**Background**
A rental firm supplies warehouses that need pallet trucks without drivers for a season or a project. Its units change site often, meet strange floors and racks, and get knocked. It needs an autonomous forklift that can travel in any direction, including sideways along an aisle. The firm expects to take 200 a year.

**Goals**
- Lift 1,000 kg, with its centre 500 mm from the forks' face, through 2,900 mm.
- Carry 1,000 x 1,200 mm pallets with openings 100 mm high. Many have closed bottoms, so only the forks may go under or beside them.
- Lean the load back by at least 3 degrees.
- Travel at 4.5 km/h or more with full load on level concrete.
- Run 6 hours of mixed duty between charges.
- Let a depot change tyres, mast guides, forks and battery without welding.

**Constraints**
- Forks lowered, no more than 2,700 mm long, 1,450 mm wide and 2,800 mm high, to suit aisles and doors.
- No more than 2,800 kg empty, for goods lifts.
- Forks interchange with the firm's stock: ISO 2328 class 2, 407 mm over the fork bars, 16 mm lip.
- Charging stations offer 29 V DC at 100 A from the side, centred 290 mm above the floor.
- The truck shares aisles with people and must satisfy ISO 3691-4.
- Dry indoor use.
- Factory cost of EUR 48,000 or less at this volume.

**Design reasoning**

**What one tonne in front of the wheels does**

The load stands 640 mm ahead of the front steering axes: 105 to the fork's back, 35 of fork and 500 to the load's centre. Legs beside the pallet would carry it cheaply, but closed pallets rule them out. Weight behind the wheels must do it.

I allow 2,530 kg in all, with the centre of mass taken, cautiously, as 450 mm behind the front axes, an estimate for the scales to confirm. Sideways travel is the worst case, because the front tyres' middles then lie 57.5 mm behind their axes. Tipping takes 2,530 x 392.5 / 697.5 = 1,420 kg, reckoned, to be safe, about the tyres' middles and not their front edges. The front pair carries (2,530 x 550 + 1,000 x 1,640) / 942.5 = 3,216 kg, or 15.8 kN a wheel.

About 1,040 kg of this is ballast. A cast counterweight needs a pattern and, in iron, about 9% more room. Flame-cut steel slabs need neither, so the cost aim picks them. They fill the tail and the space between battery and mast.

**Moving in any direction**

Mecanum wheels would give sideways travel without steering, but they need four drives and put 15.8 kN on narrow rollers. I use three steered units: two driven in front and one free at the rear. The rear unit has twin wheels, which roll opposite ways as it swivels and so scrub less.

All three share the same slewing bearing, pinion and servo, which saves cost. Turning a loaded front wheel takes about 0.6 x 15.8 kN x 75/4 mm = 178 N m of scrub, plus some 18 N m of rolling drag. The servo gives 1.27 N m x 80 x 3 x 0.82 = 250 N m.

A traction motor on the wheel's axle would widen the steered unit and drag its cables round. The motor therefore stands upright on the fixed deck, over the steering axis. A toothed coupling, a 19:71 spur pair and an 8:41 bevel pair reach the wheel, 19.15:1 in all. At 2,200 rpm a 230 mm tyre runs at 5.0 km/h. Two motors of 7.7 N m push with about 2.4 kN, against 0.7 kN of rolling drag at 2% of the laden weight. No motor cable crosses a steering axis.

The gear case is sand-cast in ductile iron with one core, since it joins two crossed shafts and an oil room. Its lid and cover are turned.

**Reaching 2,900 mm from under a door**

A single-stage mast would need rails beyond 3.4 m, over the height limit. Three stages would add rails and rollers that this lift doesn't need. Two stages with 2:1 chains need a 1,450 mm stroke, and the outer rails end 2,100 mm above the floor.

One central cylinder would stand in the way of the hoses, so two of 45 mm bore stand behind the rails. With about 210 kg of carriage and forks and 200 kg of inner mast, they push 2 x 1,210 x 9.81 + 200 x 9.81 = 26 kN. That is 81 bar before friction, and the lift relief opens at 100. It passes all the oil at 105 bar, 16.7 kN a cylinder. The 35 mm rod, taken as pinned over the 1,964 mm from barrel clamp to head, buckles at 39.6 kN.

At full lift the roller pairs between the masts are only 422 mm apart. Load and chains make a moment of about 8.9 kN m, hence 8.9 / 0.422 / 2 = 10.5 kN a roller. The outer rails are rolled channel, 160 x 55 x 15 mm. Just above their mount the chain's pull adds to the rollers' moment, so each rail sees 10.5 kN x 0.422 m + 5.9 kN x 0.144 m = 5.3 kN m, or 37 MPa on 143 cm³. Sawn channel needs no machined track, only holes.

**Tilting the forks and not the mast**

The navigation laser stands on the mast and must look level. Tilting the mast would tilt its view, so the mast is bolted upright and the fork frame hangs on two pins in the carriage. Two 40 mm cylinders push its foot 302 mm below the pins. The load needs 9.81 kN x 0.605 m = 5.9 kN m, and the frame and forks add a little. The cylinders give 7.6 kN m at 100 bar. Travel is 2 degrees down and 4 up.

Two hoses and a sensor cable reach the carriage over a sheave on the inner mast.

**Forks that a fleet can swap**

Hooks to ISO 2328 hang each 100 x 35 mm fork on the bars. The shank sees 4,905 N x 517.5 mm / 20,400 mm³ = 124 MPa at rated load. I use 42CrMo4, bent hot and tempered after hooks and tip are welded on. A sensor lead lies in a groove on the neutral axis, where bending stress is least and pallets can't catch it.

Fully down, the blades lie 10 to 45 mm above the floor, which suits a 100 mm opening.

**A body for 200 a year and hard knocks**

The chassis is S355 plate, cut and welded. Pressed parts would need tools that 200 a year can't repay. Skirts are 8 mm thick, and 10 mm plates guard the rear scanners above and below. The covers are ABS, vacuum-formed over single-sided tools, because injection moulds of this size would break the cost aim. A welded frame, topped with foam tape, carries their roof.

**Power, and seeing people**

A 24 V, 280 Ah lithium iron phosphate battery holds 6.7 kWh, which allows a mean of 1.1 kW for six hours. It slides out sideways behind doors held by magnets. The charging contact on the left flank is centred 290 mm up, and a contactor keeps its bars dead until the pilot contact is made. The charger needs about 2.8 hours for a full charge.

Motors, drives, hydraulic pack, battery and sensors are bought. Two scanners at the rear corners look along the flanks, and a third sits low between the forks. Contact strips and three stop buttons back them up through a safety controller.

Too hard a stop would lift the rear wheels. With the forks at the top I take the truck's centre of mass as 0.85 m up and the load's as 3.6 m, both estimates. The wheels then lift at 500 x 9.81 x 1.0 / (2,530 x 0.85 + 1,000 x 3.6) = 0.85 m/s². The drives therefore start and stop at 0.5 m/s² at most, at every load height. In an emergency stop or a power cut only the motors' brakes act. Brakes as strong as the motors, 7.7 N m, would give 0.96 m/s² with the rolling drag. I use brakes of 4 to 5 N m, which give at most (2 x 5 x 19.15 / 0.95 / 0.115 + 690) / 3,530 = 0.69 m/s².

At 4 N m, and with no help from rolling drag, they give 0.38 m/s². Stopping from 5.0 km/h then takes 2.6 m, and half a second's delay adds 0.7 m. At full speed the scanners' fields thus reach 3.3 m past truck and load. That is up to 4.6 m from the front scanner, so I buy scanners with 5 m fields.

**Putting it together and taking it apart**

The chassis is welded and painted. Wheel units go up under their decks, and motors come down from above. Ballast, hydraulic pack, battery and electrics follow. The mast arrives as one assembly on eight M16 bolts; then come forks, lamps and covers.

With the front wheels set straight ahead, their five bolts face outward through the arches, so tyre and hub come off together. The mast's roller stubs sit on hollow dowels with a puller thread.

**Check against the brief**

- Load and lift: 1,000 kg through 2,900 mm is met on force. Stability with the load raised, and the front tyres' life under 15.8 kN, are to be tested.
- Pallets: met for the opening, with only the forks beneath the load. Swung some 40 degrees forward from straight ahead, the front tyres reach about 7 mm past the forks' face and would strike a pallet standing home on the floor. The steering must be barred from there until the load is up. The blades are 1,150 mm long and stick out 150 mm past a pallet entered along its 1,000 mm side. Entered along the 1,200 mm side, a pallet has its centre 600 mm out, and the same moment in the forks then allows only about 840 kg.
- Lean: met, 4 degrees.
- Any direction: met; each unit swivels through 190 degrees and its wheels run both ways.
- Speed: met, 5.0 km/h. It must drop to 0.3 m/s with the forks above 500 mm, or with a load too low for the front scanner to see under.
- Six hours: to be tested on a real duty cycle.
- Depot changes: met. A worn tyre is swapped with its hub; rollers need a puller. Bent skirts or scanner guards still need a welder.
- Size: met, 2,440 x 1,280 x 2,500 mm. While the front wheels swivel, their tyres reach about 1,320 mm across.
- Mass: 2,530 kg by the budget, 270 below the limit, but not shown until the parts' masses are summed and the first truck is weighed.
- Fork bars: met, 407 mm and 16 mm, for forks of type B. Type A would ride 76 mm higher, too high for a pallet on the floor, so the firm must say which it stocks. A plain fork from stock hangs on them but brings no tip sensor; how the truck may run without one must be settled before release.
- Charging: met in voltage, current and height.
- Dry indoor use: met; the steelwork is painted, and the parts left bare need only dry air.
- ISO 3691-4: to be tested, once the safety functions' performance levels are worked out.
- Cost: not costed, so still open; parts and labour must be priced at 200 a year against the EUR 48,000. Slab ballast, shared steering sets, plate chassis and formed covers serve it.

Two weak spots remain. Full lift takes 28 s at 105 mm/s, the price of a small pump. With a full load and the wheels straight ahead, only about 500 kg can be counted on at the rear wheels, so braking must be gentle. The scanners' fields cover the longer stop, 3.3 m from full speed, which may cost speed in tight aisles. The sway of mast and load isn't in my sums and could use up the margin at full lift. Before release, the limits on ramps and brakes must therefore be tested at each load height, so that no stop, not even an emergency stop or a power cut, lifts those wheels and pitches the load at someone.

design.py (build123d, millimetres) builds the pieces and their assembly, and ends with product, the parts list, where each made piece names the folder of its shop programs. Part 1 of 5:

FILE: design.py
"""X runs forward to the fork tips, y to the left, z up; the origin is on the floor between the front steering axes."""

from functools import cache
from math import acos, cos, degrees, hypot, pi, radians, sin, tan

from build123d import *


# ---------------------------------------------------------------- body plan
LENGTH, WIDTH, HEIGHT = 2440, 1280, 2500
REAR_X, FRONT_X, HALF = -1150, 88, 612
TAIL_R, TAIL_TURN, TAIL_FLAT = 1500, 13, 10  # the bowed tail
CORNER_R, DIAGONAL, BLEND_R, NOSE_R = 80, 42, 120, 72  # the cut rear corners and the round front ones
RIM_Z, RAKE = 373, 3  # the line between chassis and covers at x = 0, and its rise
DOOR_X = (-800, -578)  # battery bay

# ---------------------------------------------------------------- covers, in their own frame: u along the rim, w above it
SKIN, SEAM, LEAN = 4, 3, 2
DOOR_U, DOOR_W, DOOR_STOP_W = (-830, -556), (332, 352), 300
FENDER_W = [(-1080, 75), (-900, 190), (-780, 216), (-556, 238), (-237, 276), (30, 168), (88, 160)]
FENDER_STEP = [(-800, 0), (-740, 8), (-556, 13), (-237, 19), (88, 19)]
TAIL_STEP = [(0, 5), (100, 5), (135, 14), (270, 14), (305, 0)]  # scallops in the tail, by y
HANDLE_SCOOP = [(70, 34), (110, 0)]  # by y
BELT_W = [(-1150, 302), (-830, 340), (-556, 362), (-200, 364), (88, 374)]
KNEE_W = [(-1150, 360), (-880, 390), (-556, 412), (-400, 450), (-250, 466), (-100, 468), (88, 466)]
KNEE_IN = [(-1150, 62), (-556, 66), (-300, 96), (88, 96)]
# rows of the tops: u, height at the middle, half width of the raised panel
HOOD_TOP = [(-1200, 356, 190), (-1070, 390, 215), (-920, 417, 250), (-760, 437, 290), (-540, 450, 330)]
HUMP_TOP = [(-572, 442, 330), (-470, 470, 345), (-360, 490, 360), (-240, 498, 372), (-80, 498, 380), (110, 492, 385)]
NOTCH_U, NOTCH_Y, NOTCH_R = -258, 336, 20  # opening for the mast; it passes the bulkhead when the cover is drawn off
LOUVRES, LOUVRE_SIZE = (104, 122, 140, 158), (170, 8)
GRIP_AT, GRIP_SIZE, GRIP_FLOOR = (-690, 590, 298), (88, 16), 570  # finger recess in the doors
GRIP_RISE, GRIP_DRAFT = 33, 6  # it climbs into the door, so that its roof is a hook for the fingers
TAB, TAB_W, TAB_U, TAB_Y = 6, 22, (-1010, -474, -196), 322  # cover screws along the sides, and in the tail

# ---------------------------------------------------------------- chassis
FLOOR_Z, FLOOR_END, SKIRT = (70, 90), -245, 8
EDGE_BREAK = 0.3  # on the cut edges that a hand meets
BULKHEAD_X, BULKHEAD_TOP = (-285, -265), 700
BAY_WALL, BAY_TOP, SILL = 12, 440, 15
WEB_Y, CHEEK_Y, WELL_Y, WELL_TOP = (315, 330), (330, 345), (180, 195), 255
DECK_Z, REAR_DECK_X = (338, 368), -1105
ARCH = [(-243, 106), (-196, 216), (-138, 287)]
GREASE_NOTCH, NIPPLE_Z = (-61, -27, 356), 347
GUARD, GUARD_Z, GUARD_X, GUARD_Y = 10, (76, 185), (-1100, -880), 638
SCANNER_AT, SCANNER_CABLE = (-1056, 606), (150, 160)  # so far out that each looks along its flank, past the front wheel; the cable's hole: along the cut corner, and high
FRONT_SCANNER_X, FRONT_SCANNER_CABLE = 40, (-215, -30)  # between the forks; its cable's hole in the mast's foot
EDGE_X, EDGE_Z, EDGE_CABLE = (-866, -248), (71, 99), (570, 280)  # contact strips, and their cables' holes in the bulkhead
DOOR_SLOT = (118, 38, 229)
CATCH_Z, CATCH_T, RAIL_X, BAY_GUIDE_Z = (190, 392), 8, (-749, -629), (125, 300)
CONTACT_AT = (-430, 290)  # charging contact on the left side
BALLAST_GAP, LOW_SLAB, TOP_SLAB = 12, 150, 100
BALLAST_RODS = [(-1005, 265), (-885, 440)]
SLAB_X, SLAB_BOLTS = (-554, -297), {"middle": [(-480, -200), (-480, 200)], "side": [(-490, 467), (-360, 467)]}

# ---------------------------------------------------------------- wheel units
WHEEL_R, WHEEL_W, RIM_R, WHEEL_OFFSET, TWIN = 115, 75, 90, 57.5, 83
RIM_SEAT_R = RIM_R + 0.15  # a press-on band is 0.3 tight
STEER_Y, WHEELBASE = 510, 1000
RING_Z, RING_R, RING_BOLT_R, RING_BOLTS = (294, 314, 336), 84, 73, (45, 90, 135, 180, 225, 270, 315)
DECK_BOLT_R, DECK_BOLTS = 45, 10
STEER_MODULE, RING_TEETH, STEER_TEETH = 3, 63, 21
SPUR_MODULE, MOTOR_TEETH, SPUR_TEETH = 1, 19, 71
BEVEL_RATIO, CROWN_R = 41 / 8, (43, 66)  # the pinion is 21 across at mid face
STEER_GAP = STEER_MODULE * (RING_TEETH + STEER_TEETH) / 2
SPUR_GAP = SPUR_MODULE * (MOTOR_TEETH + SPUR_TEETH) / 2
CASE_BACK, CASE_TOP, DRUM_R, CAVITY_R, CAVITY_X, SNOUT_X = 75, 297, 83, 68, -2, -57
HEAD_R, FLANGE_R, FILLER_AT = 91, 95, (-67.5, 270)  # the filler's angle and height; it sets the oil's level
POCKET_Z, POCKET_R, COVER_Z, GALLERIES = 260, 38, 286, [(20, -22), (20, 22)]  # spur pocket, its cover, and oil ways down to the bevel pair
HUB_BEARING_X, COVER_BEARING_X, STUD_R = -44, 50, 55
TAPER_20, TAPER_25, TAPER_40 = (15.25, 14, 12), (16.25, 15, 13), (19, 19, 14.5)  # ISO 355 30204, 30205, 32008: widths over all, of the cone and of the cup
SHIM = 0.5  # picked on assembly: for each bevel gear's mounting distance, and for each shaft's end play
SEAT_Z = (190, 250)  # backs of the upright shaft's cups
CLIP_Z = SEAT_Z[1] + SHIM
BALL_R, BALL_W, BALL_RELIEF_R = 16, 9, 13  # 6002, which locates the motor pinion in the gear cover
NEEDLE_R, NEEDLE_W = 10.5, 12  # HK 1512 in the case: the pinion's foot passes the spur wheel and slides into it
PASSAGE_R, GROOVE_R, GROOVE_W = 18, 24.75, 1.85  # room for the pinions; DIN 472 groove
HUB_SEAT_R, PINION_SEAT_R, SEAL_R = 33.98, 23.49, 31  # N7 for 32008, M7 for 30204; H8 for the shaft seal
DECK_BORES, DECK_RECESS, DECK_COUNTERBORE = [(0, 60), (-STEER_GAP, 80)], (110, 5), (15, 14)
TOOLING_HOLES = [(-165, -72), (-165, 72), (-72, -72), (-72, 72)]  # hold a deck on the mill
POST, POST_SEAT = 80, (56, 39)  # the rear wheels' post; its spot faces: across, and from the middle

# ---------------------------------------------------------------- mast
MAST_X, MAST_Y, MAST_Z, CHANNEL = -88, 298, (90, 2100), 15
OUTER, INNER, INNER_Y = (160, 55), (140, 50), 240  # rolled channels: depth, flange
MAST_BACK, INNER_BACK = MAST_X - OUTER[0] / 2, MAST_X - INNER[0] / 2
STROKE, DROP = 1450, 25  # up and down from the travelling height; fully down the blades lie 10 to 45 over the floor
GUIDE_X, GUIDE_Z = -142, 250  # the strip that makes the inner channel a J, 3.5 clear of the outer flange
TOP_ROLLER, FOOT_ROLLER_Z, CARRIAGE_ROLLERS_Z = (-79.5, 2037), 165, (160, 560)
DOWEL, PAD_R, PAD_FLOOR, PAD_FACE = 25, 15, 34.2, 42.7  # in each roller's stub: hollow dowel, and side pad 0.3 off the web
MOUNT_Z, MOUNT_HEIGHT, MOUNT_BOLT_Z, MOUNT_BOLT_Y = (90, 470), 220, 185, (165, 255)
FOOT_TOP, INNER_TIES_Z, HEAD_Z = 115, (145, 1000, 1600), (2074, 2099)
CYLINDER_X, CYLINDER_Y, BARREL_R, BORE_R, ROD_R = -208, 258, 27.5, 22.5, 17.5
BASE_TOP, PISTON, ROD_SOCKET, GLAND = 175, 60, 8, 50
PISTON_Z = BASE_TOP + DROP
BARREL_TOP = PISTON_Z + PISTON + STROKE + GLAND
COLLAR_TOP = BARREL_TOP + 16
CLAMP_Z, STRAP_Z, STRAP_X, STRAP_T, STRAP_BEND = (1530, 1590), (1407, 1447), (-268, -113), 6, 8
HOSE_CLAMP_Y, HOSE_GAP = (-235, -88), 24  # on the strap
SPARE_HOLE, TIE_HOLE, RATING_PLATE = (-56, 1574), (185, 891), ((-208, -98), (892, 962))
TIE_X, TIE_Z, SHELF_Z = (-272, -257), (851, 908), (875, 900)
SHEAVE_X, CHAIN_Y, CHAIN_R, CHAIN_Z, HOSE_R, HOSE_Z = -172, 115, 60, 1985, 78, 1870
CHAIN_PITCH, LUG_Y, HOSE_Y = 15.875, (92, 138), (-20, 0, 20)
GUSSET_BAR, GUSSET_Y = (35, 60), (LUG_Y[1] + 6, INNER_Y - 10)  # under the inner head, from the outer sheave lug across the upright's flange
ANCHOR_THREAD, FIRST_PIN = (-36, 85), 101  # the two anchors of a chain take up 95, over 3% of its length
TUBE_AT, TUBE_R = (-317, 1997), 45
FITTINGS_X, FITTINGS_Y, FITTINGS_Z = (-246, -219), -308, 1070
POST_X, BRACKET_X, BRACKET_Z = -480, (-558, -335), (1865, 1934)
LAMP_X, BEACON_Z, TURN_LAMP_Z, STOP_Z, LINE_LAMP_AT = -86, 1705, 1360, 1174, (-245, 1791)
TERMINAL_X, TERMINAL_SIZE, TERMINAL_Z = -293, (220, 188, 112), 1353
WIRE_AT = (-213, 62)  # draw-wire encoder

# ---------------------------------------------------------------- carriage and forks
CARRIAGE_Y, CARRIAGE_TOP, ANCHOR_Z = (162, 182), 624, (290, 310)
PIVOT, TILT_Y, TILT_Z, TILT_X = (35, 560), 55, 258, (-118, 37)
PIVOT_SEAT, TILT_SEAT = 23, 18  # H7 for ISO 3547 wrapped bushes: 30 and 33 MPa with rated load, of the 140 that they bear
TILT_NOSE = 17  # a tilt lug's reach past its pin
FRAME_X, FRAME_Y, FRAME_Z = (69, 89), 320, (236, 596)
BAR_Z, BAR_LIP = (212, 619), 16  # ISO 2328 class 2 B: 407 over the bars, 16 lip
FORK_X, FORK_Y, FORK_Z, FORK_W, FORK_T, FORK_TOP, HEEL_R = 105, 230, 60, 100, 35, 690, 35
TIP_X = (1150, REAR_X + LENGTH)
LEAD_GROOVE, LEAD_TOP = (6, 8), 300  # the tip sensor's lead is potted in the fork's flank, on its neutral axis
NOTCH_PLACES, LATCH_NOTCH = (FORK_Y - 100, FORK_Y - 50, FORK_Y), (7, 10)  # open across the bar, so that no pull of the fork rests on its latch
BACKREST_X, BACKREST_Y, BACKREST_Z, BACKREST_BARS = (95, 135), 380, (525, 710, 1125), (-250, -125, 0, 125, 250)
BOW_T, BOW_R = 10, 60

# ---------------------------------------------------------------- electrics
PLATE_X, PLATE_Y, PLATE_TOP = (-822, -455), 598, BAY_TOP + 6
FRONT_ROW, REAR_ROW = -542, -715
FEEDS = {  # the distributor's ways: the module and which copy, its cables' diameter, and its fuse in amperes
    "right traction": ("Traction drive", 0, 10, 100), "right steering": ("Steering drive", 0, 6, 30), "pump": ("Pump controller", 0, 12, 175),
    "rear steering": ("Steering drive", 2, 6, 30), "left steering": ("Steering drive", 1, 6, 30), "left traction": ("Traction drive", 1, 10, 100),
}
MODULES = {  # length, width, height, and where each stands on the electrical plate
    "Traction drive": (150, 170, 70, [(FRONT_ROW, -450), (FRONT_ROW, 450)]),
    "Steering drive": (150, 95, 45, [(FRONT_ROW, -305), (FRONT_ROW, 305), (REAR_ROW, -164)]),
    "Pump controller": (150, 130, 70, [(FRONT_ROW, -185)]),
    "Power distributor": (150, 190, 40, [(FRONT_ROW, -17)]),
    "Main contactor": (110, 70, 80, [(FRONT_ROW, 122)]),
    "Precharge unit": (130, 64, 35, [(REAR_ROW, -75)]),
    "Branch fuses": (130, 80, 40, [(FRONT_ROW, 207)]),
    "Main fuse": (130, 45, 35, [(REAR_ROW, 383)]),
    "Isolator": (130, 80, 70, [(REAR_ROW, 455)]),  # just behind the left red door
    "Converter": (130, 80, 40, [(REAR_ROW, -262)]),
    "Safety controller": (130, 180, 75, [(REAR_ROW, 58)]),
    "Navigation computer": (150, 190, 60, [(REAR_ROW, 255)]),
    "Radio router": (130, 100, 40, [(REAR_ROW, -362)]),
    "Charging contactor": (150, 110, 60, []),  # on the left web, behind the charging contact
}
BUS = ["safety", "CAN in", "CAN out"]
TERMINALS = {  # rows from rear to front, each from right to left, and one lead to each. A name that ends in + or - is a stud under a boot; the others are keyed plugs
    "Traction drive": [BUS, ["supply +", "supply -"], ["motor", "encoder"]],
    "Steering drive": [BUS, ["supply +", "supply -"], ["motor"]],
    "Pump controller": [BUS, ["supply +", "supply -"], ["motor +", "motor -"]],
    "Power distributor": [["converter -", "charge -"], [*(f"{way} -" for way in FEEDS), "battery -"], [*(f"{way} +" for way in FEEDS), "precharge +"], [*[None] * len(FEEDS), "feed +"]],
    "Main contactor": [["in +"], ["coil"], ["out +"]],
    "Precharge unit": [["relay"], ["in", "out"]],
    "Branch fuses": [["feed +"], ["precharge +", "converter +", "charge +"]],
    "Main fuse": [["in +"], ["out +"]],
    "Isolator": [["in +"], ["out +", "branch +"]],
    "Converter": [["board", "router", "safety", "computer"], ["supply -", "supply +"]],
    "Safety controller": [["supply", "valves", "right scanner", "precharge", "CAN out", "left scanner", "CAN in"], [*FEEDS, "contactor"],
                          ["right strip", "right stop", "front scanner", "terminal stop", "start", "pressure", "height", "left stop", "left strip"]],
    "Navigation computer": [["supply", "router", "CAN out", "CAN in"], ["screen", "carriage", "laser"]],
    "Radio router": [["supply", "computer"], ["aerial"]],
    "Charging contactor": [["in +", "in -", "pilot"], ["out +", "out -"], ["CAN in", "CAN out"]],
}
BOARD_SIZE, BOARD_AT, BOARD_Z, BOARD_HOLES = (130, 100), (REAR_ROW, -475), PLATE_TOP + 12, (120, 90)
BATTERY_SIZE, PACK_AT, CHARGE_SWITCH_AT = (186, 640, 290), (-368, 507), (-440, 330)

# ---------------------------------------------------------------- cover frame
BOWS_X = {"front": (-587, -567), "rear": (-811, -801)}  # over the bay's walls; the front one lies under the covers' seam
BOW_Y, BOW_LEG, BOW_DEPTH = (0, 120, 220, 270, 300, 330, 360, 420, 480, 510, 540), (545, 570), 30
FRAME_RAIL_Y, FRAME_RAIL_T, FRAME_RAIL_X = 170, 8, (-540, -480, -420, -360, -300)  # the rails reach under the front cover's hump
FRAME_BEARING = BOW_Y[2]  # the bows' undersides are level as far as this
FOOT_T, FOAM, FOAM_SQUEEZE = 6, 5, 1.5

# ---------------------------------------------------------------- threads
PITCH = {3: 0.5, 4: 0.7, 5: 0.8, 6: 1, 8: 1.25, 10: 1.5, 12: 1.75, 16: 2, 20: 2.5}
CLEAR = {3: 3.4, 4: 4.5, 5: 5.5, 6: 6.6, 8: 9, 10: 11, 12: 13.5, 16: 17.5, 20: 22}
SUNK = {4: 8.96, 5: 11.2, 6: 13.44, 8: 17.92, 10: 22.4, 12: 26.88, 16: 33.6}  # ISO 10642 heads
SIDES = (-1, 1)  # right, left


# ================================================================ features
UP, DOWN, AHEAD, ASTERN = (0, 0, 1), (0, 0, -1), (1, 0, 0), (-1, 0, 0)
CUT = Mode.SUBTRACT
HERE = Location()


def mid(span):
    return (span[0] + span[1]) / 2


def size(span):
    return abs(span[1] - span[0])


def facing(at, way):
    """A place whose z points along way; its y points up if z is level."""
    return Plane(at, x_dir=AHEAD if abs(way[2]) == 1 else Vector(UP).cross(Vector(way)), z_dir=way).location


def grid(dx, dy, z=0, way=UP):
    """The corners of a rectangle about the origin; two places if a side is 0."""
    return [facing((x, y, z), way) for x in sorted({-dx / 2, dx / 2}) for y in sorted({-dy / 2, dy / 2})]


def circle(r, angles, z=0, way=UP):
    return [facing((r * cos(radians(a)), r * sin(radians(a)), z), way) for a in angles]


def within(frames, places):
    return [frame * place for frame in frames for place in places]


def outline(plane, corners):
    """A sketch from its corners (x, y) or (x, y, radius)."""
    turning = sum(a[0] * b[1] - b[0] * a[1] for a, b in zip(corners, [*corners[1:], corners[0]]))
    with BuildSketch(plane) as sketch:
        Polygon(*[corner[:2] for corner in (corners if turning > 0 else corners[::-1])], align=None)
        for x, y, *radius in corners:
            if radius:
                fillet(sketch.vertices().sort_by_distance((x, y, 0))[0], radius[0])
    return sketch.sketch


def oblong(xs, ys, radius=0):
    return [(x, y, radius)[:3 if radius else 2] for x, y in ((xs[0], ys[0]), (xs[1], ys[0]), (xs[1], ys[1]), (xs[0], ys[1]))]


def mirrored(half):
    """The corners of an outline that is symmetric about its y axis."""
    return [*half, *((-x, *rest) for x, *rest in half[::-1])]


def strip(path, thickness, radius):
    """The corners of a bent strip's section; the metal lies left of the path, and radius is inside the bends."""
    ways = [(Vector(b) - Vector(a)).normalized() for a, b in zip(path, path[1:])]
    near, far = [], []
    for point, before, after in zip(path, [ways[0], *ways], [*ways, ways[-1]]):
        out = Vector(point) + Vector(UP).cross(before + after) * (thickness / (1 + before.dot(after)))
        turn = before.cross(after).Z
        radii = [(), ()] if abs(turn) < 1e-9 else [(radius + thickness,), (radius,)][::1 if turn > 0 else -1]
        near.append((*point, *radii[0]))
        far.append((out.X, out.Y, *radii[1]))
    return near + far[::-1]


def block(xs, ys, zs, mode=Mode.ADD):
    with Locations((mid(xs), mid(ys), mid(zs))):
        Box(size(xs), size(ys), size(zs), mode=mode)


def barrel(r, zs, place=HERE, mode=Mode.ADD):
    with Locations(place * Pos(0, 0, mid(zs))):
        Cylinder(r, size(zs), mode=mode)


def turn(profile, place=HERE, mode=Mode.ADD):
    """Revolves corners (r, z) about the z of that place."""
    revolve(outline(Plane(place * Plane.XZ.location), profile), Axis(place), mode=mode)


def holes(d, places, depth, start=0):
    """Holes that run into the work against the z of each place, beginning start below it."""
    with Locations([place * Pos(0, 0, -start - depth / 2) for place in places]):
        Cylinder(d / 2, depth, mode=CUT)


def tapped(d, places, depth, start=0, pitch=None):
    """Blind threads, with the core hole three pitches deeper."""
    pitch = pitch or PITCH[d]
    holes(d, places, depth, start)
    holes(round(d - pitch + 0.01, 1), places, depth + 3 * pitch, start)


def countersunk(d, places, depth):
    holes(CLEAR[d], places, depth)
    with Locations(places):
        Cone(CLEAR[d] / 2, SUNK[d] / 2, (SUNK[d] - CLEAR[d]) / 2, align=(Align.CENTER, Align.CENTER, Align.MAX), mode=CUT)


def break_edges(plate, thickness):
    """Chamfers the cut edge along both sides of a bent plate."""
    def sharp(edge):
        a, b = (face.normal_at(edge @ 0.5) for face in plate.faces() if edge in face.edges())
        return a.dot(b) < 0.5

    chamfer([edge for edge in plate.edges() if sharp(edge) and abs(edge.length - thickness) > 0.1], EDGE_BREAK)


def teeth(module, count, z, backlash):
    """An involute spur gear of 20 degrees with a tooth on +x, as a hob leaves it."""
    pitch, angle = module * count / 2, radians(20)
    base, tip, root = pitch * cos(angle), pitch + module, pitch - 1.25 * module
    start = max(hypot(base, max(pitch * sin(angle) - module / sin(angle), 0)), base + 0.02 * module)

    def half(r):
        slope = acos(base / r)
        return (pi * module / 2 - backlash) / (2 * pitch) + tan(angle) - angle - tan(slope) + slope

    def at(r, a):
        return Vector(r * cos(a), r * sin(a), z)

    foot = min(half(start) + 0.3 * module / root, 0.93 * pi / count)
    flank = [(root, foot), (root + 0.14 * module, half(start) + 0.1 * module / root), *((r, half(r)) for r in (start + (tip - start) * f for f in (0, 0.2, 0.5, 0.8, 1)))]
    edges = []
    for a in (2 * pi * k / count for k in range(count)):
        edges += [Edge.make_spline([at(r, a - h) for r, h in flank]), Edge.make_line(at(tip, a - half(tip)), at(tip, a + half(tip))),
                  Edge.make_spline([at(r, a + h) for r, h in flank[::-1]]), Edge.make_line(at(root, a + foot), at(root, a + 2 * pi / count - foot))]
    return Face(Wire(edges))


def key_seat(width, length, floor, z):
    """A closed seat for a DIN 6885 A key in a shaft along z, on its +x side."""
    with BuildSketch(Plane.YZ.offset(floor)) as seat:
        with Locations((0, z)):
            SlotOverall(length, width, rotation=90)
    return seat.sketch


# ================================================================ standard parts
def shank(d, length):
    lead = min(0.12 * d, 0.6)
    return [(0, -length), (d / 2 - lead, -length), (d / 2, lead - length)]


def socket(flats, top, depth):
    with BuildSketch(Plane.XY.offset(top - depth)) as hexagon:
        RegularPolygon(flats / 2, 6, major_radius=False)
    return hexagon.sketch


@cache
def cap_screw(d, length):
    head, key = {3: (5.5, 2.5), 4: (7, 3), 5: (8.5, 4), 6: (10, 5), 8: (13, 6), 10: (16, 8), 12: (18, 10)}[d]
    with BuildPart() as screw:
        turn([*shank(d, length), (d / 2, 0), (head / 2, 0), (head / 2, 0.9 * d), (head / 2 - 0.09 * d, d), (0, d)])
        extrude(socket(key, d, 0.55 * d), d, mode=CUT)
    return screw.part


@cache
def button_screw(d, length):
    head, key = {4: (7.6, 2.5), 5: (9.5, 3), 6: (10.5, 4), 8: (14, 5)}[d]
    with BuildPart() as screw:
        turn([*shank(d, length), (d / 2, 0), (head / 2, 0), (head / 2, 0.08 * d), (0.4 * head, 0.33 * d), (0.23 * head, 0.55 * d), (0, 0.55 * d)])
        extrude(socket(key, 0.55 * d, 0.35 * d), d, mode=CUT)
    return screw.part


@cache
def sunk_screw(d, length):
    with BuildPart() as screw:
        turn([*shank(d, length), (d / 2, (d - SUNK[d]) / 2), (SUNK[d] / 2, 0), (0, 0)])
        extrude(socket({4: 2.5, 5: 3, 6: 4, 8: 5, 10: 6, 12: 8, 16: 10}[d], 0, 0.4 * d), d, mode=CUT)
    return screw.part


@cache
def set_screw(d, length):
    with BuildPart() as screw:
        turn([*shank(d, length), (d / 2, 0), (0, 0)])
        extrude(socket(d / 2, 0, 0.4 * d), d, mode=CUT)
    return screw.part


def hexagon(flats, height):
    extrude(socket(flats, 0, 0), height)
    turn([(0, -600), (flats, -600), (flats, height - 0.29 * flats), (flats / 2, height), (0, height)], mode=Mode.INTERSECT)


@cache
def hex_bolt(d, length):
    with BuildPart() as bolt:
        hexagon(*{6: (10, 4), 8: (13, 5.3), 10: (16, 6.4), 12: (18, 7.5), 16: (24, 10), 20: (30, 12.5)}[d])
        turn([*shank(d, length), (d / 2, 0), (0, 0)])
    return bolt.part


@cache
def nut(d, thin=False):
    flats, height = {10: (16, 8.4), 12: (18, 10.8), 16: (24, 14.8), 20: (30, 18), 22: (27, 6)}[d]
    with BuildPart() as part:
        hexagon(flats, d / 2 if thin else height)
        barrel(d / 2, (-1, 20), mode=CUT)
    return part.part


@cache
def ring(bore, outside, width, z=0):
    """A washer, bush, seal or bearing ring."""
    with BuildPart() as part:
        turn(oblong((bore / 2, outside / 2), (z, z + width)))
    return part.part


@cache
def circlip(groove, width, thickness):
    """A tapered ring that is widest opposite its gap; a negative width is for a bore."""
    with BuildPart() as clip:
        with BuildSketch():
            rims = [((0, 0), groove / 2), ((-0.25 * width, 0), groove / 2 + 0.75 * width)]
            for (centre, r), mode in zip(rims[::-1] if width > 0 else rims, (Mode.ADD, CUT)):
                with Locations(centre):
                    Circle(r, mode=mode)
            Rectangle(groove, 4, align=(Align.MIN, Align.CENTER), mode=CUT)
        extrude(amount=thickness)
    return clip.part


@cache
def o_ring(bore, cord):
    with BuildPart() as seal:
        Torus((bore + cord) / 2, cord / 2)
    return seal.part


@cache
def parallel_key(width, height, length):
    with BuildPart() as key:
        extrude(key_seat(width, length, 0, 0), height)
    return key.part


@cache
def rod(d, zs):
    """A dowel pin or a threaded rod."""
    with BuildPart() as part:
        barrel(d / 2, zs)
        chamfer(part.edges().filter_by(GeomType.CIRCLE), 0.5)
    return part.part


# ================================================================ covers
COVERS = Pos(0, 0, RIM_Z + 1) * Rot(0, -RAKE, 0)


def between(at, rows):
    """The value at that place on straight lines through the rows."""
    if at <= rows[0][0]:
        return rows[0][1]
    for (a, p), (b, q) in zip(rows, rows[1:]):
        if at <= b:
            return p + (q - p) * (at - a) / (b - a)
    return rows[-1][1]


def tail_arcs():
    """The three arcs of the left rear quarter: centre, radius, first and last angle from straight astern."""
    a, b = radians(TAIL_TURN), radians(DIAGONAL)
    corner = (REAR_X + TAIL_R - (TAIL_R - CORNER_R) * cos(a) + TAIL_FLAT * sin(a), (TAIL_R - CORNER_R) * sin(a) + TAIL_FLAT * cos(a))
    across = HALF - BLEND_R - corner[1]
    blend = (corner[0] + (across * sin(b) + BLEND_R - CORNER_R) / cos(b), HALF - BLEND_R)
    return [((REAR_X + TAIL_R, 0), TAIL_R, 0, TAIL_TURN), (corner, CORNER_R, TAIL_TURN, DIAGONAL), (blend, BLEND_R, DIAGONAL, 90)]


def on_arc(arc, angle, inset=0):
    (x, y), r = arc[:2]
    return (x - (r - inset) * cos(radians(angle)), y + (r - inset) * sin(radians(angle)))


def stations():
    """The plan of the covers, from the middle of the tail round the left side to the middle of the front."""
    tail, corner, blend = tail_arcs()
    nose = ((FRONT_X - NOSE_R, HALF - NOSE_R), NOSE_R)
    a, b = Vector(on_arc(corner, DIAGONAL)), Vector(on_arc(blend, DIAGONAL))
    return [*(on_arc(tail, TAIL_TURN * k / 10) for k in range(11)),
            *(on_arc(corner, angle) for angle in (22, 32, DIAGONAL)),
            *(tuple(a + (b - a) * f)[:2] for f in (0.1, 0.35, 0.65, 0.9)),
            *(on_arc(blend, angle) for angle in (DIAGONAL, 54, 66, 78, 90)),
            *((u, HALF) for u in (-800, -750, -680, -610, -556, -490, -410, -330, -270, -237, -204, -150, -80, -20)),
            *(on_arc(nose, angle) for angle in range(90, 181, 15)),
            *((FRONT_X, y) for y in (510, 420, 250, 0))]


def rib(u, y):
    """The corners of the wall from below the rim to over the shoulder, at one station: fender, belt line, shoulder, knee."""
    crease, belt, knee, knee_in = (between(u, rows) for rows in (FENDER_W, BELT_W, KNEE_W, KNEE_IN))
    step, tail = between(u, FENDER_STEP), between(y, TAIL_STEP) * (u < 0 and y < HALF / 2)
    scoop = between(y, HANDLE_SCOOP) * (u < 0)
    side, rear, front = (tan(radians(a)) for a in (LEAN, 3 * LEAN, LEAN))
    rows = [(-30, -30 * side, -30 * rear, -30 * front),  # height, and how far the side, the tail and the front stand in
            (crease, crease * side, crease * rear, crease * front),
            (crease + 18, (crease + 18) * side + step, (crease + 18) * rear + tail, (crease + 18) * front + step),
            (belt, belt * side + step + 4, belt * rear, 62),
            (belt * 0.55 + knee * 0.45 - scoop / 3, knee_in * 0.3 + 28, 48 + scoop, 80),
            (knee, knee_in + 14, 78 + scoop / 2, 106),
            (knee + 70, knee_in + 190, 230, 250)]
    s = (u - REAR_X) / (FRONT_X - REAR_X)
    return [Vector(u + r * (1 - s) ** 2 - f * s**2, y * (1 - d / HALF), w) for w, d, r, f in rows]


@cache
def wall(inset):
    """The wall all round the body, with its creases rounded; inset gives the inside."""
    softness = (7, 7, 7, 16, 22)
    left = []
    for station in stations():
        corners = rib(*station)
        row = [(corners[0], corners[1] - corners[0])]
        for before, at, after, soft in zip(corners, corners[1:], corners[2:], softness):
            a, b = (at + (p - at).normalized() * min(soft, 0.45 * (p - at).length) for p in (before, after))
            row += [(a, at - before), ((a + at * 2 + b) / 4, b - a), (b, after - at)]
        left.append([*row, (corners[-1], corners[-1] - corners[-2])])
    right = [[(Vector(p.X, -p.Y, p.Z), Vector(d.X, -d.Y, d.Z)) for p, d in row] for row in left[:0:-1]]
    ribs, rows = right + left, []
    for level in range(len(ribs[0])):
        points = [row[level][0] for row in ribs]
        ways = [(b - a).normalized() for a, b in zip(points, points[1:])]
        rows.append([p + (ways[k - 1] + ways[k % len(ways)]).cross(ribs[k][level][1]).normalized() * inset for k, p in enumerate(points)])
    rows[0] = [Vector(p.X, p.Y, -30 - inset) for p in rows[0]]
    rows.append([Vector(p.X, p.Y, 600 + inset) for p in rows[-1]])
    rings = [Wire(flowing(row, (11, 21, 30, 40, 53, 63, 72, 82))) for row in rows]
    bands = [rings[k:k + n] for start in range(0, len(rings) - 2, 3) for k, n in ((start, 2), (start + 1, 3))]
    return Solid(Shell([Face(rings[0]), *(face for band in bands for face in Shell.make_loft(band).faces()), Face(rings[-1])]))


def flowing(points, breaks):
    """A smooth curve that follows the polygon through the points, in lengths that end after the points named."""
    ends = [points[0], *((points[k] + points[k + 1]) / 2 for k in breaks), points[-1]]
    marks = [0, *breaks, len(points) - 2]
    runs = [[p, *points[a + 1:b + 1], q] for p, q, a, b in zip(ends, ends[1:], marks, marks[1:])]
    return [Edge.make_bspline(run, [0, 0, *range(len(run) - 1), len(run) - 2, len(run) - 2], 2) for run in runs]


def crown(rows, inset):
    """All that lies under a crowned top with a raised middle panel."""
    sections = []
    for u, top, panel in rows:
        drops = [(panel - 130, 2), (panel - 22, 7), (panel - 6, 8), (panel + 22, 19), (panel + 40, 21), (panel + 150, 31), (660, 52)]
        points = [Vector(u, side * y, top - drop - inset) for side in SIDES for y, drop in [(60, 0), *drops][::side]]
        sections.append(Wire([*flowing(points, (2, 5, 9, 12)), *Wire.make_polygon([points[-1], (u, 660, -60), (u, -660, -60), points[0]], close=False).edges()]))
    return Solid.make_loft(sections)


@cache
def hull(front, inset):
    """The body under the rear hood or under the front cover."""
    return (wall(inset) & crown(HUMP_TOP if front else HOOD_TOP, inset)).solid()


def door_outline(grown):
    (u0, u1), (w0, w1) = DOOR_U, DOOR_W
    return [(u0 - grown, -50), (u1 + grown, -50), (u1 + grown, w1 + grown), (u0 - grown, w0 + grown)]


def door_opening():
    """The hood's cut-out for a door."""
    (u0, w0), (u1, w1) = door_outline(SEAM / 2)[:1:-1]
    return [(u0, -20), (u1 + 20, -20), (u1 + 20, w1 + 20 * (w1 - w0) / (u1 - u0)), (u0, w0, 8)]


def on_wall(u, y, w):
    """The nearest place on the covers' inside, z pointing out."""
    band = min(wall(SKIN).faces(), key=lambda face: face.distance_to((u, y, w)))
    at = band.closest_points((u, y, w))[0]
    return Plane(at, x_dir=Vector(UP).cross(band.normal_at(at)), z_dir=band.normal_at(at))


def door_stops():
    """Tongues across the doors' upright seams, glued to the covers: rear right and left, then front."""
    return [COVERS * on_wall(u, side * (HALF - 20), DOOR_STOP_W).location * Pos(0, 0, -glue) for u, glue in zip(DOOR_U, (0.8, 0.1)) for side in SIDES]


@cache
def tab_places():
    """Where the cover screws stand on the inside of the covers, z pointing out."""
    rim = [(u, HALF) for u in TAB_U[1:]]
    corner = on_arc(tail_arcs()[1], DIAGONAL)
    rim += [(TAB_U[0], corner[1] + (TAB_U[0] - corner[0]) / tan(radians(DIAGONAL))), on_arc(tail_arcs()[0], degrees(TAB_Y / TAIL_R))]
    places = []
    for (u, y), sink in zip(rim, (0, 0, 0.13, 0.21)):  # each tab stands on the rim; those in the tail lean on its inner edge
        for side in SIDES:
            place = on_wall(u, side * y, TAB_W)
            foot = min(place.from_local_coords((0, -TAB_W, z)).Z for z in (0, SKIN - SKIRT))
            places.append(place.location * Pos(0, -(foot + 1 + sink) / place.y_dir.Z, 0))
    return places


def cover_screws():
    return [COVERS * place * Pos(0, 0, wall(0).shell().distance_to(place.position) + 0.08) for place in tab_places()]


def make_rear_hood():
    with BuildPart() as hood:
        add(hull(False, 0))
        add(hull(False, SKIN), mode=Mode.SUBTRACT)
        with Locations((DOOR_U[1] - SEAM / 2, 0, 0)):
            Box(700, WIDTH, 600, align=(Align.MAX, Align.CENTER, Align.MIN), mode=Mode.INTERSECT)
        extrude(outline(Plane.XZ, door_opening()), WIDTH, both=True, mode=CUT)
        with BuildSketch(Plane.YZ.offset(REAR_X - 20)):
            with Locations([(0, w) for w in LOUVRES]):
                SlotOverall(*LOUVRE_SIZE)
        extrude(amount=80, mode=Mode.SUBTRACT)
        with Locations(*tab_places()[4:]):
            Cylinder(3.5, 6 * SKIN, mode=Mode.SUBTRACT)
    return hood.part


def make_front_cover():
    with BuildPart() as cover:
        add(hull(True, 0))
        add(hull(True, SKIN), mode=Mode.SUBTRACT)
        with Locations((DOOR_U[1] + SEAM / 2, 0, 0)):
            Box(700, WIDTH, 600, align=(Align.MIN, Align.CENTER, Align.MIN), mode=Mode.INTERSECT)
        with BuildSketch():
            with Locations((NOTCH_U, 0)):
                RectangleRounded(500, 2 * NOTCH_Y, NOTCH_R, align=(Align.MIN, Align.CENTER))
        extrude(amount=600, both=True, mode=Mode.SUBTRACT)
        with Locations(*tab_places()[:4]):
            Cylinder(3.5, 6 * SKIN, mode=Mode.SUBTRACT)
    return cover.part


@cache
def door_body(inset):
    """The right flank round the door, with its finger recess."""
    (u, y, w), grown = GRIP_AT, inset / cos(radians(GRIP_DRAFT))
    with BuildPart() as recess:
        with BuildSketch(Plane(Pos(u, -y, w) * Rot(90 + GRIP_RISE, 0, 0)).offset(-40)):
            RectangleRounded(GRIP_SIZE[0] + 2 * grown, GRIP_SIZE[1] + 2 * grown, 7 + grown, rotation=RAKE)
        extrude(amount=70, taper=-GRIP_DRAFT)
        split(bisect_by=Plane.XZ.offset(GRIP_FLOOR - inset))
        fillet(recess.faces().filter_by(Plane.XZ)[0].edges(), 3 + inset)
    with BuildPart() as flank:
        add(wall(inset))
        with Locations((sum(DOOR_U) / 2, -HALF + 60, -15)):
            Box(DOOR_U[1] - DOOR_U[0] + 30, 110, DOOR_W[1] + 25, align=(Align.CENTER, Align.MAX, Align.MIN), mode=Mode.INTERSECT)
        add(recess.part, mode=Mode.SUBTRACT)
        lip = [edge for edge in flank.edges() if all(abs(v.X - u) < 62 and abs(v.Z - w) < 30 and v.Y < inset - GRIP_FLOOR - 15 for v in edge.vertices())]
        fillet(lip, SKIN + 2 - inset)
    return flank.part


@cache
def make_right_door():
    with BuildPart() as door:
        add(door_body(0))
        add(door_body(SKIN), mode=Mode.SUBTRACT)
        with BuildSketch(Plane.XZ) as outline:
            Polygon(*door_outline(-SEAM / 2), align=None)
            fillet(outline.vertices().group_by(Axis.X)[0].sort_by(Axis.Y)[-1], 8 - SEAM)
        extrude(amount=WIDTH, mode=Mode.INTERSECT)
        split(bisect_by=Plane.XY)
    return door.part


def make_left_door():
    with BuildPart() as door:
        add(make_right_door())
        mirror(about=Plane.XZ, mode=Mode.REPLACE)
    return door.part


def make_door_striker():
    with BuildPart() as striker:
        extrude(outline(Plane.XY.offset(-2), oblong((-12, 12), (-28, 28), 4)), 2)
    return striker.part


# ================================================================ chassis
FLANK = Plane.XZ  # side plates are drawn in x and z, half their thickness to each side of y = 0
RIM = Plane(Pos(0, 0, RIM_Z) * Rot(0, -RAKE, 0))
BULKHEAD_BOLTS = [facing((BULKHEAD_X[0], side * y, z + MOUNT_BOLT_Z), ASTERN) for z in MOUNT_Z for side in SIDES for y in MOUNT_BOLT_Y]
PACK_SCREWS = [facing((BULKHEAD_X[1], y, PACK_AT[1]), AHEAD) for y in (-41, 41)]
ROD_PLACES = [(x, side * y) for side in SIDES for x, y in BALLAST_RODS]
SLAB_PLACES = [*SLAB_BOLTS["middle"], *((x, side * y) for side in SIDES for x, y in SLAB_BOLTS["side"])]
BALLAST_TOP = FLOOR_Z[1] + 2 * LOW_SLAB + 2 * TOP_SLAB
BAY_X = (DOOR_X[0] - BAY_WALL / 2, DOOR_X[1] + BAY_WALL / 2)
PLATE_SCREWS = [facing((x, side * (PLATE_Y - 12), PLATE_TOP), UP) for x in BAY_X for side in SIDES]
BATTERY = Pos(mid(DOOR_X), 0, FLOOR_Z[1] + SILL)
BATTERY_SCREWS = grid(size(RAIL_X), BATTERY_SIZE[1] + 36, 5)
SCANNERS = [*(Pos(SCANNER_AT[0], side * SCANNER_AT[1], GUARD_Z[1]) for side in SIDES), Pos(FRONT_SCANNER_X, 0, FLOOR_Z[0]) * Rot(0, 180, 0)]  # the front one stands upright
SCANNER_SCREWS = grid(40, 0, GUARD)
CONTACT = facing((CONTACT_AT[0], HALF, CONTACT_AT[1]), (0, 1, 0))
CONTACT_PAD, CONTACT_BAR, CONTACT_POLES = 9, 3, (-26, 26)  # its bars lie 16 behind the contact strip's face; the pilot is between them
CONTACT_SCREWS = grid(170, 0, CONTACT_PAD)
CHARGE_SWITCH = facing((CHARGE_SWITCH_AT[0], WEB_Y[1], CHARGE_SWITCH_AT[1]), (0, 1, 0))
CATCH_SCREWS = grid(0, 30, CATCH_T)
EDGE_CABLE_HOLES = [facing((BULKHEAD_X[0], side * EDGE_CABLE[0], EDGE_CABLE[1]), ASTERN) for side in SIDES]
BATTERY_CABLE_HOLES, BATTERY_LEAD_HOLE = [Pos(mid(DOOR_X) + 17 * side, 527, PLATE_TOP) for side in SIDES], Pos(mid(DOOR_X), 556, PLATE_TOP)


def rim_z(x):
    return RIM_Z + x * tan(radians(RAKE))


def door_face(x, z):
    """The y of the left red door's inside."""
    return HALF - SKIN - (COVERS.inverse() * Pos(x, 0, z)).position.Z * tan(radians(LEAN))


def catch_places(set_to_door=False):
    """Door magnets on the bay's walls, 12 behind what they hold: first those of the battery doors, then those of the red doors."""
    places = []
    for z in CATCH_Z:
        for side in SIDES:
            for x, way in zip(DOOR_X, (1, -1)):
                red = z == CATCH_Z[1]
                y = door_face(x + 12 * way if set_to_door else mid(DOOR_X), z) - 2.1 if red else HALF - SKIRT
                places.append(Pos(x, side * (y - 12), z) * Rot(LEAN * side * red, 0, 0) * facing((0, 0, 0), (way, 0, 0)))
    return places


def striker_places():
    return [Pos(x, side * (door_face(x, CATCH_Z[1]) - 0.08), CATCH_Z[1]) * Rot(LEAN * side, 0, 0) * facing((0, 0, 0), (0, side, 0)) for side in SIDES for x in (DOOR_X[0] + 12, DOOR_X[1] - 12)]


def plan(inset, end, z):
    """The chassis' outline from the tail to x = end."""
    tail, corner, blend = tail_arcs()
    with BuildSketch(Plane.XY.offset(z)) as sketch:
        with BuildLine():
            ThreePointArc(*(on_arc(tail, a, inset) for a in (-TAIL_TURN, 0, TAIL_TURN)))
            for side in SIDES:
                p = [(x, side * y) for x, y in (on_arc(tail, TAIL_TURN, inset), *(on_arc(arc, a, inset) for arc in (corner, blend) for a in (arc[2], mid(arc[2:]), arc[3])))]
                Line(p[0], p[1])
                ThreePointArc(*p[1:4])
                Line(p[3], p[4])
                ThreePointArc(*p[4:7])
                Line(p[6], (0, p[6][1]))
            Line((0, inset - HALF), (0, HALF - inset))
        make_face()
        with Locations((end, 0)):
            Rectangle(-REAR_X, WIDTH, align=(Align.MIN, Align.CENTER), mode=CUT)
    return sketch.sketch


def under_rim():
    split(bisect_by=RIM, keep=Keep.BOTTOM)


def scanner_cable_hole(side):
    x, y = on_arc(tail_arcs()[1], DIAGONAL)
    along, z = SCANNER_CABLE
    s, c = sin(radians(DIAGONAL)), cos(radians(DIAGONAL))
    return facing((x + along * s, side * (y + along * c), z), (-c, side * s, 0))


def make_floor():
    with BuildPart() as floor:
        extrude(plan(0, FLOOR_END, FLOOR_Z[0]), size(FLOOR_Z), dir=UP)
        extrude(outline(Plane.XY, oblong((REAR_X - 50, DOOR_X[0] - 2 * BAY_WALL), (-WELL_Y[0] + 6, WELL_Y[0] - 6), 30)), 100, mode=CUT)
        fillet(floor.edges().filter_by(Axis.Z).group_by(Axis.X)[0], 3)
        chamfer(floor.edges().filter_by(Plane.XY), EDGE_BREAK)
        holes(20, [Pos(x, y, FLOOR_Z[1]) for x, y in ROD_PLACES + SLAB_PLACES], size(FLOOR_Z))
    return floor.part


def make_rear_skirt():
    reach = TAIL_R + 50
    opening = WELL_Y[0] * reach / TAIL_R
    with BuildPart() as skirt:
        extrude(plan(0, DOOR_X[0], FLOOR_Z[1]), RIM_Z, dir=UP)
        extrude(plan(SKIRT, DOOR_X[1], FLOOR_Z[1]), RIM_Z, dir=UP, mode=CUT)
        under_rim()
        extrude(outline(Plane.XY, [(REAR_X + TAIL_R, 0), (REAR_X - 50, opening), (REAR_X - 50, -opening)]), WELL_TOP, mode=CUT)
        break_edges(skirt, SKIRT)
        holes(12, [scanner_cable_hole(side) for side in SIDES], SKIRT)
    return skirt.part


def make_right_skirt():
    with BuildPart() as skirt:
        path = [(DOOR_X[1], -HALF), (FRONT_X, -HALF), (FRONT_X, -CHEEK_Y[0])]
        extrude(outline(Plane.XY.offset(FLOOR_Z[1]), strip(path, SKIRT, NOSE_R - SKIRT)), RIM_Z)
        under_rim()
        with BuildSketch(FLANK):
            with BuildLine():
                ThreePointArc(*ARCH)
                x0, x1, top = GREASE_NOTCH
                Polyline(ARCH[2], (ARCH[2][0], DECK_Z[0]), (x0, DECK_Z[0]), (x0, top), (x1, top), (x1, DECK_Z[0]), (100, DECK_Z[0]), (100, 0), (ARCH[0][0], 0), ARCH[0])
            make_face()
        extrude(amount=WIDTH, both=True, mode=CUT)
        break_edges(skirt, SKIRT)
    return skirt.part


def make_left_skirt():
    with BuildPart() as skirt:
        add(make_right_skirt())
        mirror(about=Plane.XZ, mode=Mode.REPLACE)
        holes(8, within([CONTACT], CONTACT_SCREWS), SKIRT, CONTACT_PAD)
        holes(40, [CONTACT], SKIRT)
    return skirt.part


def make_bulkhead():  # carries the mast
    inside = HALF - SKIRT
    with BuildPart() as bulkhead:
        face = Plane.YZ.offset(BULKHEAD_X[0])
        extrude(outline(face, mirrored([(inside, FLOOR_Z[1]), (inside, DECK_Z[0]), (CHEEK_Y[0], DECK_Z[0]), (CHEEK_Y[0], BULKHEAD_TOP)])), size(BULKHEAD_X))
        for side in SIDES:
            extrude(outline(face, oblong((side * 140, side * 280), (335, 445), 25)), size(BULKHEAD_X), mode=CUT)
        holes(CLEAR[16], BULKHEAD_BOLTS, size(BULKHEAD_X))
        holes(20, EDGE_CABLE_HOLES, size(BULKHEAD_X))
        countersunk(10, PACK_SCREWS, size(BULKHEAD_X))
    return bulkhead.part


def make_bay_wall():
    inside = HALF - SKIRT
    with BuildPart() as wall_plate:
        extrude(outline(Plane.YZ, mirrored([(inside, FLOOR_Z[1]), (inside, 325), (inside - 3, 345), (inside - 3, BAY_TOP, 8)])), BAY_WALL / 2, both=True)
        tapped(6, [Pos(-BAY_X[0], 0, 0) * place for place in PLATE_SCREWS[:2]], 14, PLATE_TOP - BAY_TOP)
        catches = [Pos(-BAY_X[0], 0, 0) * place for place in catch_places()[::2]]
        holes(4, within(catches, CATCH_SCREWS), BAY_WALL, CATCH_T)
    return wall_plate.part


def make_web():
    x0, x1 = DOOR_X[1] + BAY_WALL, BULKHEAD_X[0]
    with BuildPart() as web:
        extrude(outline(FLANK, [(x0, FLOOR_Z[1]), (x1, FLOOR_Z[1]), (x1, BULKHEAD_TOP), (x1 - 35, BULKHEAD_TOP), (PLATE_X[1] + 10, BAY_TOP - 10, 30), (x0, BAY_TOP - 10)]), size(WEB_Y) / 2, both=True)
        holes(5, within([Pos(0, -mid(WEB_Y), 0) * CHARGE_SWITCH], module_screws("Charging contactor")), size(WEB_Y), 5)
    return web.part


def make_wheel_cheek():
    front = FRONT_X - SKIRT
    with BuildPart() as cheek:
        extrude(outline(FLANK, [(BULKHEAD_X[1], FLOOR_Z[1]), (FLOOR_END, FLOOR_Z[1]), (FLOOR_END, FLOOR_Z[0]), (-60, FLOOR_Z[0], 40), (front, 250, 40), (front, DECK_Z[0]), (BULKHEAD_X[1], DECK_Z[0])]), size(CHEEK_Y) / 2, both=True)
        chamfer(cheek.edges().filter_by(FLANK), EDGE_BREAK)
    return cheek.part


def make_well_wall():
    rear, front = on_arc(tail_arcs()[0], degrees(WELL_Y[1] / (TAIL_R - SKIRT)), SKIRT)[0] + 0.1, DOOR_X[0] - BAY_WALL
    with BuildPart() as well:
        extrude(outline(FLANK, [(rear, FLOOR_Z[1]), (front, FLOOR_Z[1]), (front, DECK_Z[0]), (REAR_DECK_X, DECK_Z[0]), (rear, 305)]), size(WELL_Y) / 2, both=True)
    return well.part


def make_scanner_guard():
    x0, x1 = GUARD_X
    with BuildPart() as guard:
        extrude(outline(Plane.XY, [(x0 + 8, 340), (x0, GUARD_Y, 25), (x1, GUARD_Y, 15), (x1 + 12, HALF - 22), (x1, 340)]), GUARD / 2, both=True)
        extrude(plan(0, DOOR_X[0], 0), GUARD, both=True, mode=CUT)
        holes(CLEAR[4], within([Pos(*SCANNER_AT, -GUARD / 2)], SCANNER_SCREWS), GUARD)
    return guard.part


def make_scanner_arm():
    with BuildPart() as arm:
        extrude(outline(Plane.XY.offset(FLOOR_Z[0] - GUARD), oblong((FLOOR_END - 80, FRONT_SCANNER_X + 38), (-50, 50), 10)), GUARD)
        holes(CLEAR[4], within(SCANNERS[2:], SCANNER_SCREWS), GUARD)
    return arm.part


def make_cover_tab():
    with BuildPart() as tab:
        extrude(outline(Plane.XY.offset(-TAB), [(-14, -TAB_W), (14, -TAB_W), (14, 12, 6), (-14, 12, 6)]), TAB)
        holes(6, [HERE], TAB)
    return tab.part


def make_door_sill():
    with BuildPart() as sill:
        Box(size(DOOR_X), SKIRT, SILL)
    return sill.part


def make_battery_rail():
    with BuildPart() as rail:
        Box(30, 2 * (HALF - SKIRT) - 40, SILL)
        holes(8, grid(0, BATTERY_SIZE[1] + 36, SILL / 2), SILL)
    return rail.part


def make_battery_guide():  # leads the battery past the door magnets with 3 of play; its ends back the doors above and below them
    end, proud, lead_in = HALF - SKIRT, (size(DOOR_X) - BATTERY_SIZE[0]) / 2 - 3, 60
    with BuildPart() as guide:
        extrude(outline(Plane.XY, [(0, -end), (CATCH_T, -end), (proud, lead_in - end), (proud, end - lead_in), (CATCH_T, end), (0, end)]), 10)
    return guide.part

def make_battery_door():
    x0, x1 = DOOR_X[0] + 2, DOOR_X[1] - 2
    with BuildPart() as door:
        extrude(outline(FLANK, [(x0, FLOOR_Z[1] + SILL, 3), (x1, FLOOR_Z[1] + SILL, 3), (x1, rim_z(x1) - 0.5, 3), (x0, rim_z(x0) - 0.5, 3)]), SKIRT / 2, both=True)
        with BuildSketch(FLANK):
            with Locations((mid(DOOR_X), DOOR_SLOT[2])):
                SlotOverall(*DOOR_SLOT[:2])
        extrude(amount=SKIRT, both=True, mode=CUT)
    return door.part


def make_low_ballast():
    with BuildPart() as slab:
        extrude(plan(SKIRT + BALLAST_GAP, DOOR_X[0] - BAY_WALL - BALLAST_GAP, 0), LOW_SLAB / 2, both=True)
        split(bisect_by=Plane.XZ.offset(-WELL_Y[1] - BALLAST_GAP), keep=Keep.BOTTOM)
        holes(24, [Pos(x, y, LOW_SLAB / 2) for x, y in BALLAST_RODS], LOW_SLAB)
        cable_way = (scanner_cable_hole(1) * Pos(0, 0, -SKIRT - BALLAST_GAP)).position
        holes(50, [Pos(cable_way.X, cable_way.Y, LOW_SLAB / 2)], LOW_SLAB)
    return slab.part


def make_top_ballast():
    with BuildPart() as slab:
        extrude(plan(50, DOOR_X[0] - BAY_WALL - BALLAST_GAP, 0), TOP_SLAB, dir=UP)
        extrude(outline(Plane.XY, oblong((STEER_GAP - WHEELBASE - 70, DOOR_X[1]), (-70, 70), 30)), TOP_SLAB, mode=CUT)
        holes(24, [Pos(x, y, TOP_SLAB) for x, y in ROD_PLACES], TOP_SLAB)
    return slab.part


def make_middle_ballast():
    with BuildPart() as slab:
        extrude(outline(Plane.XY, oblong(SLAB_X, (BALLAST_GAP - WEB_Y[0], WEB_Y[0] - BALLAST_GAP), 15)), LOW_SLAB)
        holes(CLEAR[20], [Pos(x, y, LOW_SLAB) for x, y in SLAB_BOLTS["middle"]], LOW_SLAB)
    return slab.part


def make_side_ballast():
    with BuildPart() as slab:
        extrude(outline(Plane.XY, oblong(SLAB_X, (-125, 125), 15)), LOW_SLAB)
        holes(CLEAR[20], [Pos(x, 0, LOW_SLAB) for x, y in SLAB_BOLTS["side"]], LOW_SLAB)
    return slab.part


# ================================================================ wheel units, each about its steering axis
UNITS = [Pos(0, -STEER_Y, 0), Pos(0, STEER_Y, 0), Pos(-WHEELBASE, 0, 0) * Rot(0, 0, 180)]
DRIVES, REAR = UNITS[:2], UNITS[2]
AXLE = Pos(0, 0, WHEEL_R) * Rot(0, 90, 0)  # z along the wheel's axle
UPRIGHT = Pos(SPUR_GAP, 0, 0)
SERVO = Pos(-STEER_GAP, 0, 0)
TWINS = [REAR * Rot(0, 0, a) * AXLE * Pos(0, 0, TWIN) for a in (0, 180)]
RING_SCREWS = circle(RING_BOLT_R, RING_BOLTS, RING_Z[2] - 11)
DECK_SCREWS = circle(DECK_BOLT_R, range(0, 360, 360 // DECK_BOLTS), DECK_Z[0] + 16)
MOTOR_SCREWS = circle(72.5, range(45, 360, 90), DECK_Z[1] + 12)
SERVO_SCREWS = circle(50, range(45, 360, 90), DECK_Z[1] + 10)
LID_SCREWS = circle(74.5, range(30, 360, 60), CASE_BACK + 8)
WHEEL_FACE = -WHEEL_OFFSET - WHEEL_W / 2
WHEEL_BOLTS = circle(STUD_R, range(180, 540, 72), WHEEL_FACE + 9, DOWN)
DRAIN, BREATHER = Pos(56, 0, CASE_BACK + 8), Pos(SPUR_GAP, 0, RING_Z[0])  # in the lid, and in the cover over the spur wheel's middle
FILLER = Rot(0, 0, FILLER_AT[0]) * facing((HEAD_R, 0, FILLER_AT[1]), AHEAD)
PINION_Z, SPUR_Z = (312, 340), (262, 280)
CUPS = [Pos(0, 0, SEAT_Z[0]), facing((0, 0, SEAT_Z[1]), DOWN)]
CONES_Z = (SEAT_Z[0] + TAPER_20[0] - TAPER_20[1], SEAT_Z[1] - TAPER_20[0] + TAPER_20[1])  # the cones' small faces
NEEDLE_Z, NEEDLE_SEAT_R, SPIGOT_Z = POCKET_Z - NEEDLE_W - 0.5, NEEDLE_R - 0.01, (306, 331)  # N6 for the drawn cup
MOTOR_SHAFT_R, MOTOR_SHAFT_Z = 9.5, (335, 360)
COUPLING_R, SLEEVE_R, SLEEVE_W, SLEWING_BORE_R = 16, 24, 37, 26  # between the motor on its deck and the pinion in the steered case
COUPLING_SCREWS = [facing((-r - 6, 0, z), ASTERN) for r, z in ((6.99, SPIGOT_Z[0] + 5), (MOTOR_SHAFT_R, MOTOR_SHAFT_Z[1] - 5))]
PINION_KEY = (8, 25, 8.5, 327)  # width, length, floor, middle
MOTOR_KEY, ROTOR_KEY, SPUR_KEY = (5, 20, 4, 319), (6, 20, 6, 348), (6, 28, 6.5, 265)
LID_CUP_X, LID_CONE_X = (COVER_BEARING_X + width for width in TAPER_25[:2])  # their outer faces
SHAFT_END = LID_CONE_X - 0.5  # short of the cone's face, so that the end washer clamps cone and crown wheel


def steering_seats():
    """Bores and threads of a deck for the slewing ring and the steering servo."""
    top = DECK_Z[1]
    for x, d in DECK_BORES:
        holes(d, [Pos(x, 0, top)], size(DECK_Z))
    holes(DECK_RECESS[0], [Pos(0, 0, top)], DECK_RECESS[1])
    holes(CLEAR[8], DECK_SCREWS, size(DECK_Z))
    holes(DECK_COUNTERBORE[0], DECK_SCREWS, DECK_COUNTERBORE[1], -DECK_COUNTERBORE[1])
    tapped(6, within([SERVO], SERVO_SCREWS), 14, 10)
    holes(8.5, [Pos(x, y, top) for x, y in TOOLING_HOLES], size(DECK_Z))


def nipple_place(side):
    return facing((mid(GREASE_NOTCH), side * (HALF - SKIRT - STEER_Y), NIPPLE_Z), (0, side, 0))
